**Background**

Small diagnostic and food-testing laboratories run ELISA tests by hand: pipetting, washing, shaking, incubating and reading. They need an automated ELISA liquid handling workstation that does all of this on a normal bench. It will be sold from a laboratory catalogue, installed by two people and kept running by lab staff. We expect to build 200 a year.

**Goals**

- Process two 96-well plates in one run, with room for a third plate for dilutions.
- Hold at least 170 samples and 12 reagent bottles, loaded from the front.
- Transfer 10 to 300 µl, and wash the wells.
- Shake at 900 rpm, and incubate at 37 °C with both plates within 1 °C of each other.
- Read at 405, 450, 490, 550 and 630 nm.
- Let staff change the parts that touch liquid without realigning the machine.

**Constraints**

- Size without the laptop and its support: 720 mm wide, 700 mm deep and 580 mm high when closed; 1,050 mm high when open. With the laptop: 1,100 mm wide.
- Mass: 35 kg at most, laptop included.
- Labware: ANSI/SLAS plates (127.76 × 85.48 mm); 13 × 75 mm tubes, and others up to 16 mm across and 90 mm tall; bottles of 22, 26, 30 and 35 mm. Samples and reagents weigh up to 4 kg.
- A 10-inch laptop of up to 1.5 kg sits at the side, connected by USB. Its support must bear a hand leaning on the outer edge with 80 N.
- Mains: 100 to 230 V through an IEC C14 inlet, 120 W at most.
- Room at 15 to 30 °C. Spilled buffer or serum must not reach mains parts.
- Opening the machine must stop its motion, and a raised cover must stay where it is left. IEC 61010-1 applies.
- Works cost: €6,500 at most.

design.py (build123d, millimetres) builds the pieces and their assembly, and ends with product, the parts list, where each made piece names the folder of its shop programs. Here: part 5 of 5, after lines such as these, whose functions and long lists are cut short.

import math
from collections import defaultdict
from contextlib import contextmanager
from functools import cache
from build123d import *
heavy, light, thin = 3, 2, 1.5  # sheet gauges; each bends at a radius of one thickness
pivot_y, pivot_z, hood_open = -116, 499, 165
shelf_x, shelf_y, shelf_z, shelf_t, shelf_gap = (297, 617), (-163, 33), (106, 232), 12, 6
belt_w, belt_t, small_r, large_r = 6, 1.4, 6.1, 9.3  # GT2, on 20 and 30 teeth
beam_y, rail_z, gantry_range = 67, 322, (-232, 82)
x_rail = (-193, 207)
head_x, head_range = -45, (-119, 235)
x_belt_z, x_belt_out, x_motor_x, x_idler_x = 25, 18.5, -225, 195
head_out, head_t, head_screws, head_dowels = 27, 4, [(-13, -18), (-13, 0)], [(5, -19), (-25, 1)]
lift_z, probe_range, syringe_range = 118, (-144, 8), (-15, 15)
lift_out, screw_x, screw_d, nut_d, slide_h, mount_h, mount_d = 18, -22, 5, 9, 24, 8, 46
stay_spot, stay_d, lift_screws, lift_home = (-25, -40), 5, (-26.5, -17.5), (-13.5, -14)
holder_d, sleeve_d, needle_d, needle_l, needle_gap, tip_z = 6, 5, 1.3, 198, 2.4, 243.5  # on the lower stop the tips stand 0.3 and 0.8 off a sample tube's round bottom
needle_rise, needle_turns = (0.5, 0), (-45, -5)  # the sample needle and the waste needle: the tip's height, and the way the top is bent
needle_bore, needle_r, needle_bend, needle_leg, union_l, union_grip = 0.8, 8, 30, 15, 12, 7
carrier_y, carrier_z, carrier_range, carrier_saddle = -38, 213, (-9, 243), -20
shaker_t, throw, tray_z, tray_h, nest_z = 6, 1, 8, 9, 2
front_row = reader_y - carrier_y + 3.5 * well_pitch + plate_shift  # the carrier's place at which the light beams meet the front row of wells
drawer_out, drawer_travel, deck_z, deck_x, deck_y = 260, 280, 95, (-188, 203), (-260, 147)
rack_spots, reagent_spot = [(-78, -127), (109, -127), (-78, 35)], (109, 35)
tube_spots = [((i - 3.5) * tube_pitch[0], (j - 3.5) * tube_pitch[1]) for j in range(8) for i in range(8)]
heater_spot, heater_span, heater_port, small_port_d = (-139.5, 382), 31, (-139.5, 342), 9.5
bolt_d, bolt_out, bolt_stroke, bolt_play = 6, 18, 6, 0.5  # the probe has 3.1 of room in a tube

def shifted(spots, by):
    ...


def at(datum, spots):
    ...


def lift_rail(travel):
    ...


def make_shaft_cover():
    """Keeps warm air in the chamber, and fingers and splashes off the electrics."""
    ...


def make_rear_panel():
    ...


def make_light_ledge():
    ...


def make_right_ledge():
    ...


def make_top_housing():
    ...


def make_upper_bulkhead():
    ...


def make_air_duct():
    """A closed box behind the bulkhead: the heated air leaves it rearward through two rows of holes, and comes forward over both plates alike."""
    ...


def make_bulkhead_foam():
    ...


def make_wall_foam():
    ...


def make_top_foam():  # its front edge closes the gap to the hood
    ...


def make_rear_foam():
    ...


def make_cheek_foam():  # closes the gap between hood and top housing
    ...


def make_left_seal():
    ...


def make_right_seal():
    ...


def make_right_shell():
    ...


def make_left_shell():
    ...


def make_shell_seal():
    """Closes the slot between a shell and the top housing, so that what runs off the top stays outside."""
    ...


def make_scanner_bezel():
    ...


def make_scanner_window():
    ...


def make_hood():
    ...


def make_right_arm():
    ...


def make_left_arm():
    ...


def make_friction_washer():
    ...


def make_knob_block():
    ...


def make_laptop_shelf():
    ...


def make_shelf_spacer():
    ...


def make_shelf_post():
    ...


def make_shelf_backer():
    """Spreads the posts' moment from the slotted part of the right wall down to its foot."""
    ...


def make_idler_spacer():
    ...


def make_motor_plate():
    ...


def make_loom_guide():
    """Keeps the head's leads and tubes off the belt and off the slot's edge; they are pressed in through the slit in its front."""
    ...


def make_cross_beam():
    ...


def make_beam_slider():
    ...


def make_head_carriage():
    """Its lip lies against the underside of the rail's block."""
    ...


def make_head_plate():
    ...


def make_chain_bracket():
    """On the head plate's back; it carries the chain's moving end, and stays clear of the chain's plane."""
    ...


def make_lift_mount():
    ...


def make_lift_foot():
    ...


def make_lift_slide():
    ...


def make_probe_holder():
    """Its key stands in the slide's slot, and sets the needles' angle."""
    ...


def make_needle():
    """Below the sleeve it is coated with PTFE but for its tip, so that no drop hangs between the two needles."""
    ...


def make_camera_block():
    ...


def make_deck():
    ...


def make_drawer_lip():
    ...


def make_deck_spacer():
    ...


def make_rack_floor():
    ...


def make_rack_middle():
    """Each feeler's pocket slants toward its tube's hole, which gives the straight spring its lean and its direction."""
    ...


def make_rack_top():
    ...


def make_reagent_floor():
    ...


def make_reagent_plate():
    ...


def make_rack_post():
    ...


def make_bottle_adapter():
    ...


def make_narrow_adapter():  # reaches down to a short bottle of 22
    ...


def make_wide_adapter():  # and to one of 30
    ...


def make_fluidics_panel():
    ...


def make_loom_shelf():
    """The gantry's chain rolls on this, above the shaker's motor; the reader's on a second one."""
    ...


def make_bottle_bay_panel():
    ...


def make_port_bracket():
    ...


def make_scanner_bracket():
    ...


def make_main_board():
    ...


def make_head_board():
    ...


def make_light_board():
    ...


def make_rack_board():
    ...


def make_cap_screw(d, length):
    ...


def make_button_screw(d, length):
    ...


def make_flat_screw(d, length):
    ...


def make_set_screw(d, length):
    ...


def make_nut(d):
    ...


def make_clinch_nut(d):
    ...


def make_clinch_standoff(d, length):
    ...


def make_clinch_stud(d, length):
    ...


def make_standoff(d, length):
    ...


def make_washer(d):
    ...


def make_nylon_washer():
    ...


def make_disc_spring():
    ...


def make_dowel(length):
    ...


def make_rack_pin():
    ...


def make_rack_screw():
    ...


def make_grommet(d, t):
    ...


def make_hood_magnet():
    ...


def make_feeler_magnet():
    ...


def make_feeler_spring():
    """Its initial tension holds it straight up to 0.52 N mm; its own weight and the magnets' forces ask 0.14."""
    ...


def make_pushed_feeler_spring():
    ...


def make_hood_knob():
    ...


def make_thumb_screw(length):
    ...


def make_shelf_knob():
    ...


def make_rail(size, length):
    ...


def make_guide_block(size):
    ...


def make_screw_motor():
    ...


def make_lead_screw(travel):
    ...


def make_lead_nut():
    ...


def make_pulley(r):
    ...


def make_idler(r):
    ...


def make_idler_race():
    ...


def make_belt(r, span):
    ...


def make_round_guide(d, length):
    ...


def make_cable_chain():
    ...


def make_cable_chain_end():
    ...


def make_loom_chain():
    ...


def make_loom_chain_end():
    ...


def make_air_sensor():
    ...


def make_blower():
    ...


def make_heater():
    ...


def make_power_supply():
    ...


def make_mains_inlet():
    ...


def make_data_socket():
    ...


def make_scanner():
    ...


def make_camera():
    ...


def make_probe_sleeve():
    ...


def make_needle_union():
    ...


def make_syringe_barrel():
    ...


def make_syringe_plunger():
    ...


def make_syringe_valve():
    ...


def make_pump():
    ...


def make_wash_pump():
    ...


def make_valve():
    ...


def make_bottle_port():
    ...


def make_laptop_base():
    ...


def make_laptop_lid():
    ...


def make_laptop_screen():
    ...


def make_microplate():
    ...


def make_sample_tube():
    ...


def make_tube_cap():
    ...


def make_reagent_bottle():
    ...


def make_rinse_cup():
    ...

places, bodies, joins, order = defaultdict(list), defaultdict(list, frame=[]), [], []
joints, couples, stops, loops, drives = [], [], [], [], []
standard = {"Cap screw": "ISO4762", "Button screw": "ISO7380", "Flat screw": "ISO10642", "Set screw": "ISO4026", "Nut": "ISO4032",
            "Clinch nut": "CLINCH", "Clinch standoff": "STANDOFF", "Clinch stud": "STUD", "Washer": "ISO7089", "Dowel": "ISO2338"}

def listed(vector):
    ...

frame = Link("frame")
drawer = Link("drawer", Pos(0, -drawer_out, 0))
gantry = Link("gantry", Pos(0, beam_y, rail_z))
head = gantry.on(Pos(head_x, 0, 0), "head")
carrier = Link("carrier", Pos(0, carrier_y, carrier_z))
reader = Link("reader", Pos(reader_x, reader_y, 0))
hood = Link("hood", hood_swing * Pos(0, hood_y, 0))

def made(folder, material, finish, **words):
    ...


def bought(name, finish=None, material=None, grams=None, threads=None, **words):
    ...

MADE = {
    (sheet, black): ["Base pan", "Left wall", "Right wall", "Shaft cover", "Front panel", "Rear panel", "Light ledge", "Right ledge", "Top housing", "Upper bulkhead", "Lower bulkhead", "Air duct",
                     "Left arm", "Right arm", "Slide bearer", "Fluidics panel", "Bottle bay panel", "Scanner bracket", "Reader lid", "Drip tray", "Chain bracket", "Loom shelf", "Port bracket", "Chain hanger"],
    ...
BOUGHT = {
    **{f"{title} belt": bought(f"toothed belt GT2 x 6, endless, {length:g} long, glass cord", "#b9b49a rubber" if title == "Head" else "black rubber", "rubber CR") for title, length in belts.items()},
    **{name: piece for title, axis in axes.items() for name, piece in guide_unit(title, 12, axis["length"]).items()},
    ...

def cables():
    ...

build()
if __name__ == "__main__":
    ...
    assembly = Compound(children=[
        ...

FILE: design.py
        places["Cross beam"][0] * make_cross_beam(),  # Cross beam-1
        places["Head rail"][0] * make_rail(9, x_rail[1] - x_rail[0]),  # Head rail-1
        places["Head block"][0] * make_guide_block(9),  # Head block-1
        places["Cable chain"][0] * make_cable_chain(),  # Cable chain-1
        places["Chain bracket"][0] * make_chain_bracket(),  # Chain bracket-1
        places["Cable chain end"][0] * make_cable_chain_end(),  # Cable chain end-1
        places["Idler spacer"][0] * make_idler_spacer(),  # Idler spacer-1
        places["Large idler race"][0] * make_idler_race(),  # Large idler race-1
        places["Large idler"][0] * make_idler(large_r),  # Large idler-1
        places["Head carriage"][0] * make_head_carriage(),  # Head carriage-1
        places["Motor plate"][0] * make_motor_plate(),  # Motor plate-1
        places["Beam slider"][0] * make_beam_slider(),  # Beam slider-1
        *[place * make_loom_chain_end() for place in places["Loom chain end"]],  # Loom chain end
        places["Loom guide"][0] * make_loom_guide(),  # Loom guide-1
        places["Large pulley"][0] * make_pulley(large_r),  # Large pulley-1
        places["Head belt"][0] * make_belt(large_r, x_idler_x - x_motor_x),  # Head belt-1
        places["Head plate"][0] * make_head_plate(),  # Head plate-1
        places["Probe rail"][0] * make_rail(7, lift_rail(probe_range)),  # Probe rail-1
        places["Probe block"][0] * make_guide_block(7),  # Probe block-1
        *[place * make_lift_slide() for place in places["Lift slide"]],  # Lift slide
        *[place * make_lift_foot() for place in places["Lift foot"]],  # Lift foot
        places["Probe holder"][0] * make_probe_holder(),  # Probe holder-1
        places["Probe sleeve"][0] * make_probe_sleeve(),  # Probe sleeve-1
        *[place * make_needle() for place in places["Needle"]],  # Needle
        *[place * make_needle_union() for place in places["Needle union"]],  # Needle union
        places["Stay rod"][0] * make_round_guide(stay_d, lift_rail(probe_range) + 2 * mount_h - 2),  # Stay rod-1
        places["Camera block"][0] * make_camera_block(),  # Camera block-1
        places["Camera"][0] * make_camera(),  # Camera-1
        *[place * make_lift_mount() for place in places["Lift mount"]],  # Lift mount
        places["Probe motor"][0] * make_screw_motor(),  # Probe motor-1
        places["Probe screw"][0] * make_lead_screw(probe_range),  # Probe screw-1
        places["Probe nut"][0] * make_lead_nut(),  # Probe nut-1
        places["Head board"][0] * make_head_board(),  # Head board-1
        places["Upper bulkhead"][0] * make_upper_bulkhead(),  # Upper bulkhead-1
        places["Air duct"][0] * make_air_duct(),  # Air duct-1
        *[place * make_grommet(small_port_d, light) for place in places["Panel grommet"]],  # Panel grommet
        places["Heater"][0] * make_heater(),  # Heater-1
        places["Blower"][0] * make_blower(),  # Blower-1
        places["Air sensor"][0] * make_air_sensor(),  # Air sensor-1
        places["Bulkhead foam"][0] * make_bulkhead_foam(),  # Bulkhead foam-1
        places["Light ledge"][0] * make_light_ledge(),  # Light ledge-1
        places["Light board"][0] * make_light_board(),  # Light board-1
        places["Right ledge"][0] * make_right_ledge(),  # Right ledge-1
        places["Power supply"][0] * make_power_supply(),  # Power supply-1
        places["Main board"][0] * make_main_board(),  # Main board-1
        places["Scanner bracket"][0] * make_scanner_bracket(),  # Scanner bracket-1
        places["Scanner"][0] * make_scanner(),  # Scanner-1
        places["Shaft cover"][0] * make_shaft_cover(),  # Shaft cover-1
        places["Shelf backer"][0] * make_shelf_backer(),  # Shelf backer-1
        *[place * make_shelf_post() for place in places["Shelf post"]],  # Shelf post
        places["Wall foam"][0] * make_wall_foam(),  # Wall foam-1
        places["Fluidics panel"][0] * make_fluidics_panel(),  # Fluidics panel-1
        *[place * make_loom_shelf() for place in places["Loom shelf"]],  # Loom shelf
        *[place * make_loom_chain() for place in places["Loom chain"]],  # Loom chain
        places["Syringe rail"][0] * make_rail(7, lift_rail(syringe_range)),  # Syringe rail-1
        places["Syringe block"][0] * make_guide_block(7),  # Syringe block-1
        places["Syringe motor"][0] * make_screw_motor(),  # Syringe motor-1
        places["Syringe screw"][0] * make_lead_screw(syringe_range),  # Syringe screw-1
        places["Syringe nut"][0] * make_lead_nut(),  # Syringe nut-1
        places["Syringe valve"][0] * make_syringe_valve(),  # Syringe valve-1
        places["Syringe barrel"][0] * make_syringe_barrel(),  # Syringe barrel-1
        places["Syringe plunger"][0] * make_syringe_plunger(),  # Syringe plunger-1
        places["Wash pump"][0] * make_wash_pump(),  # Wash pump-1
        places["Pump"][0] * make_pump(),  # Pump-1
        *[place * make_valve() for place in places["Valve"]],  # Valve
        places["Bottle bay panel"][0] * make_bottle_bay_panel(),  # Bottle bay panel-1
        places["Port bracket"][0] * make_port_bracket(),  # Port bracket-1
        *[place * make_bottle_port() for place in places["Bottle port"]],  # Bottle port
        *[place * make_deck_spacer() for place in places["Deck spacer"]],  # Deck spacer
        places["Deck"][0] * make_deck(),  # Deck-1
        *[place * make_rack_pin() for place in places["Rack pin"]],  # Rack pin
        *[place * make_rack_board() for place in places["Rack board"]],  # Rack board
        places["Drawer lip"][0] * make_drawer_lip(),  # Drawer lip-1
        *[place * make_rack_middle() for place in places["Rack middle"]],  # Rack middle
        *[place * make_feeler_spring() for place in places["Feeler spring"]],  # Feeler spring
        *[place * make_feeler_magnet() for place in places["Feeler magnet"]],  # Feeler magnet
        *[place * make_pushed_feeler_spring() for place in places["Pushed feeler spring"]],  # Pushed feeler spring
        *[place * make_rack_post() for place in places["Rack post"]],  # Rack post
        *[place * make_rack_floor() for place in places["Rack floor"]],  # Rack floor
        *[place * make_rack_top() for place in places["Rack top"]],  # Rack top
        *[place * make_rack_screw() for place in places["Rack screw"]],  # Rack screw
        *[place * make_sample_tube() for place in places["Sample tube"]],  # Sample tube
        places["Red cap"][0] * make_tube_cap(),  # Red cap-1
        places["Orange cap"][0] * make_tube_cap(),  # Orange cap-1
        places["White cap"][0] * make_tube_cap(),  # White cap-1
        places["Yellow cap"][0] * make_tube_cap(),  # Yellow cap-1
        *[place * make_reagent_plate() for place in places["Reagent plate"]],  # Reagent plate
        places["Reagent floor"][0] * make_reagent_floor(),  # Reagent floor-1
        *[place * make_bottle_adapter() for place in places["Bottle adapter"]],  # Bottle adapter
        places["Narrow adapter"][0] * make_narrow_adapter(),  # Narrow adapter-1
        places["Wide adapter"][0] * make_wide_adapter(),  # Wide adapter-1
        *[place * make_reagent_bottle() for place in places["Reagent bottle"]],  # Reagent bottle
        *[place * make_rinse_cup() for place in places["Rinse cup"]],  # Rinse cup
        *[place * make_microplate() for place in places["Microplate"]],  # Microplate
        places["Top housing"][0] * make_top_housing(),  # Top housing-1
        *[place * make_cheek_foam() for place in places["Cheek foam"]],  # Cheek foam
        places["Top foam"][0] * make_top_foam(),  # Top foam-1
        *[place * make_thumb_screw(10) for place in places["Thumb screw"]],  # Thumb screw
        places["Knob block"][0] * make_knob_block(),  # Knob block-1
        places["Long thumb screw"][0] * make_thumb_screw(20),  # Long thumb screw-1
        places["Rear panel"][0] * make_rear_panel(),  # Rear panel-1
        places["Rear foam"][0] * make_rear_foam(),  # Rear foam-1
        places["Mains inlet"][0] * make_mains_inlet(),  # Mains inlet-1
        *[place * make_data_socket() for place in places["Data socket"]],  # Data socket
        places["Left seal"][0] * make_left_seal(),  # Left seal-1
        places["Right seal"][0] * make_right_seal(),  # Right seal-1
        places["Hood"][0] * make_hood(),  # Hood-1
        places["Hood magnet"][0] * make_hood_magnet(),  # Hood magnet-1
        *[place * make_friction_washer() for place in places["Friction washer"]],  # Friction washer
        places["Left arm"][0] * make_left_arm(),  # Left arm-1
        *[place * make_nylon_washer() for place in places["Nylon washer"]],  # Nylon washer
        *[place * make_disc_spring() for place in places["Disc spring"]],  # Disc spring
        *[place * make_hood_knob() for place in places["Hood knob"]],  # Hood knob
        places["Right arm"][0] * make_right_arm(),  # Right arm-1
        places["Left shell"][0] * make_left_shell(),  # Left shell-1
        places["Right shell"][0] * make_right_shell(),  # Right shell-1
        *[place * make_shell_seal() for place in places["Shell seal"]],  # Shell seal
        places["Scanner bezel"][0] * make_scanner_bezel(),  # Scanner bezel-1
        places["Scanner window"][0] * make_scanner_window(),  # Scanner window-1
        places["Shelf spacer"][0] * make_shelf_spacer(),  # Shelf spacer-1
        places["Laptop shelf"][0] * make_laptop_shelf(),  # Laptop shelf-1
        *[place * make_shelf_knob() for place in places["Shelf knob"]],  # Shelf knob
        places["Laptop base"][0] * make_laptop_base(),  # Laptop base-1
        places["Laptop lid"][0] * make_laptop_lid(),  # Laptop lid-1
        places["Laptop screen"][0] * make_laptop_screen(),  # Laptop screen-1
        *[place * make_button_screw(3, 4) for place in places["Button screw M3x4"]],  # Button screw M3x4
        *[place * make_button_screw(3, 5) for place in places["Button screw M3x5"]],  # Button screw M3x5
        *[place * make_button_screw(3, 6) for place in places["Button screw M3x6"]],  # Button screw M3x6
        *[place * make_button_screw(3, 8) for place in places["Button screw M3x8"]],  # Button screw M3x8

        *[place * make_button_screw(3, 10) for place in places["Button screw M3x10"]],  # Button screw M3x10
        *[place * make_button_screw(3, 12) for place in places["Button screw M3x12"]],  # Button screw M3x12
        *[place * make_button_screw(3, 16) for place in places["Button screw M3x16"]],  # Button screw M3x16
        *[place * make_button_screw(3, 18) for place in places["Button screw M3x18"]],  # Button screw M3x18
        *[place * make_button_screw(3, 20) for place in places["Button screw M3x20"]],  # Button screw M3x20
        *[place * make_button_screw(4, 6) for place in places["Button screw M4x6"]],  # Button screw M4x6
        *[place * make_button_screw(4, 8) for place in places["Button screw M4x8"]],  # Button screw M4x8
        *[place * make_button_screw(4, 10) for place in places["Button screw M4x10"]],  # Button screw M4x10
        *[place * make_button_screw(4, 12) for place in places["Button screw M4x12"]],  # Button screw M4x12
        *[place * make_button_screw(4, 16) for place in places["Button screw M4x16"]],  # Button screw M4x16
        *[place * make_button_screw(4, 18) for place in places["Button screw M4x18"]],  # Button screw M4x18
        *[place * make_button_screw(4, 20) for place in places["Button screw M4x20"]],  # Button screw M4x20
        *[place * make_button_screw(5, 10) for place in places["Button screw M5x10"]],  # Button screw M5x10
        places["Button screw M5x12"][0] * make_button_screw(5, 12),  # Button screw M5x12-1
        *[place * make_button_screw(5, 16) for place in places["Button screw M5x16"]],  # Button screw M5x16
        places["Button screw M5x30"][0] * make_button_screw(5, 30),  # Button screw M5x30-1
        *[place * make_button_screw(6, 20) for place in places["Button screw M6x20"]],  # Button screw M6x20
        *[place * make_cap_screw(2, 6) for place in places["Cap screw M2x6"]],  # Cap screw M2x6
        *[place * make_cap_screw(2, 20) for place in places["Cap screw M2x20"]],  # Cap screw M2x20
        *[place * make_cap_screw(2.5, 8) for place in places["Cap screw M2.5x8"]],  # Cap screw M2.5x8
        *[place * make_cap_screw(3, 6) for place in places["Cap screw M3x6"]],  # Cap screw M3x6
        *[place * make_cap_screw(3, 8) for place in places["Cap screw M3x8"]],  # Cap screw M3x8
        *[place * make_cap_screw(3, 10) for place in places["Cap screw M3x10"]],  # Cap screw M3x10
        *[place * make_cap_screw(4, 20) for place in places["Cap screw M4x20"]],  # Cap screw M4x20
        *[place * make_clinch_nut(3) for place in places["Clinch nut M3"]],  # Clinch nut M3
        *[place * make_clinch_nut(4) for place in places["Clinch nut M4"]],  # Clinch nut M4
        *[place * make_clinch_standoff(3, 4) for place in places["Clinch standoff M3x4"]],  # Clinch standoff M3x4
        *[place * make_clinch_standoff(3, 6) for place in places["Clinch standoff M3x6"]],  # Clinch standoff M3x6
        *[place * make_clinch_standoff(3, 10) for place in places["Clinch standoff M3x10"]],  # Clinch standoff M3x10
        *[place * make_clinch_stud(3, 10) for place in places["Clinch stud M3x10"]],  # Clinch stud M3x10
        *[place * make_clinch_stud(4, 10) for place in places["Clinch stud M4x10"]],  # Clinch stud M4x10
        *[place * make_clinch_stud(4, 12) for place in places["Clinch stud M4x12"]],  # Clinch stud M4x12
        places["Clinch stud M4x16"][0] * make_clinch_stud(4, 16),  # Clinch stud M4x16-1
        *[place * make_clinch_stud(6, 20) for place in places["Clinch stud M6x20"]],  # Clinch stud M6x20
        *[place * make_dowel(10) for place in places["Dowel 3x10"]],  # Dowel 3x10
        *[place * make_dowel(14) for place in places["Dowel 3x14"]],  # Dowel 3x14
        *[place * make_flat_screw(3, 6) for place in places["Flat screw M3x6"]],  # Flat screw M3x6
        *[place * make_flat_screw(3, 16) for place in places["Flat screw M3x16"]],  # Flat screw M3x16
        places["Flat screw M6x16"][0] * make_flat_screw(6, 16),  # Flat screw M6x16-1
        *[place * make_nut(3) for place in places["Nut M3"]],  # Nut M3
        *[place * make_nut(4) for place in places["Nut M4"]],  # Nut M4
        *[place * make_nut(6) for place in places["Nut M6"]],  # Nut M6
        places["Set screw M2x4"][0] * make_set_screw(2, 4),  # Set screw M2x4-1
        *[place * make_set_screw(3, 4) for place in places["Set screw M3x4"]],  # Set screw M3x4
        *[place * make_set_screw(3, 6) for place in places["Set screw M3x6"]],  # Set screw M3x6
        places["Set screw M3x10"][0] * make_set_screw(3, 10),  # Set screw M3x10-1
        *[place * make_set_screw(3, 20) for place in places["Set screw M3x20"]],  # Set screw M3x20
        *[place * make_standoff(4, 30) for place in places["Standoff M4x30"]],  # Standoff M4x30
        *[place * make_standoff(4, 50) for place in places["Standoff M4x50"]],  # Standoff M4x50
        *[place * make_standoff(4, 60) for place in places["Standoff M4x60"]],  # Standoff M4x60
        *[place * make_standoff(4, 65) for place in places["Standoff M4x65"]],  # Standoff M4x65
        *[place * make_standoff(4, 70) for place in places["Standoff M4x70"]],  # Standoff M4x70
        *[place * make_washer(3) for place in places["Washer M3"]],  # Washer M3
        *[place * make_washer(4) for place in places["Washer M4"]],  # Washer M4
        *[place * make_washer(6) for place in places["Washer M6"]],  # Washer M6
    ])

    probe_y, (tube_x, tube_y) = beam_y - head_out - head_t - lift_out, shifted(tube_spots, rack_spots[0])[1]
    product = {
        "name": "Two-plate ELISA liquid handling workstation",
        "yearly": 200,
        "pieces": {
            **{name: made(name.lower().replace(" ", "_"), *stuff) for stuff, names in MADE.items() for name in names},
            **{name: bought(f"{standard[kind]} {size}") for name in places for kind, _, size in [name.rpartition(" ")] if kind in standard},
            **BOUGHT,
        },
        "bodies": bodies,
        "joins": joins,
        "joints": joints,
        "stops": stops,
        "loops": loops,
        "couples": couples,
        "drives": drives,
        "tools": [{"on": "Needle-1", "at": [head_x, probe_y - needle_gap / 2, tip_z + needle_rise[0]], "payload_kg": 0.001},
                  {"on": "Plate frame-1", "at": [0, carrier_y, carrier_z + tray_z + tray_h], "payload_kg": 0.4}],
        "cables": cables(),
        "order": order,
        "show": [
            {"move": {"drawer": drawer_out, "probe": probe_range[1]}, "seconds": 0.8},
            {"move": {"drawer lock": bolt_stroke, "carrier": 200, "gantry": tube_y - probe_y, "head": tube_x - head_x}, "seconds": 1},
            {"move": {"probe": probe_range[0] + 1}, "seconds": 0.5},
            {"move": {"syringe": 14}, "seconds": 0.3},
            {"move": {"probe": probe_range[1]}, "seconds": 0.5},
            {"move": {"gantry": 0, "head": 73.5, "carrier": 60.5}, "seconds": 0.8},
            {"move": {"probe": -12, "syringe": -14}, "seconds": 0.4},
            {"move": {"probe": probe_range[1]}, "seconds": 0.2},
            {"move": {"shaker": 1440}, "seconds": 0.6, "steady": True},
            {"move": {"carrier": front_row, "head": 200}, "seconds": 0.6},
            {"move": {"reader": 250, "hood": hood_open}, "seconds": 1.1},
        ],
        "carries": [{"on": ["Deck-1"], "newtons": 40}, {"on": ["Laptop shelf-1"], "newtons": 15}],
        "spec": {"grams": 31200, "volts": 230, "watts": 120, "hot": {"Heater-1": 60},
                 "loads": [{"on": "Laptop shelf-1", "newtons": 80, "way": [0, 0, -1], "at": [shelf_x[1] - 10, sum(shelf_y) / 2, shelf_z[1]]}],  # a hand that leans on the shelf
                 "flows": [{"of": "water", "bar": 1, "in": listed(at(union, [(0, 0, union_l - 1)])[0]), "out": listed(at(needle, [(0, 0, 1)])[0]), "bore": needle_bore}
                           for union, needle in zip(places["Needle union"], places["Needle"])]},
    }
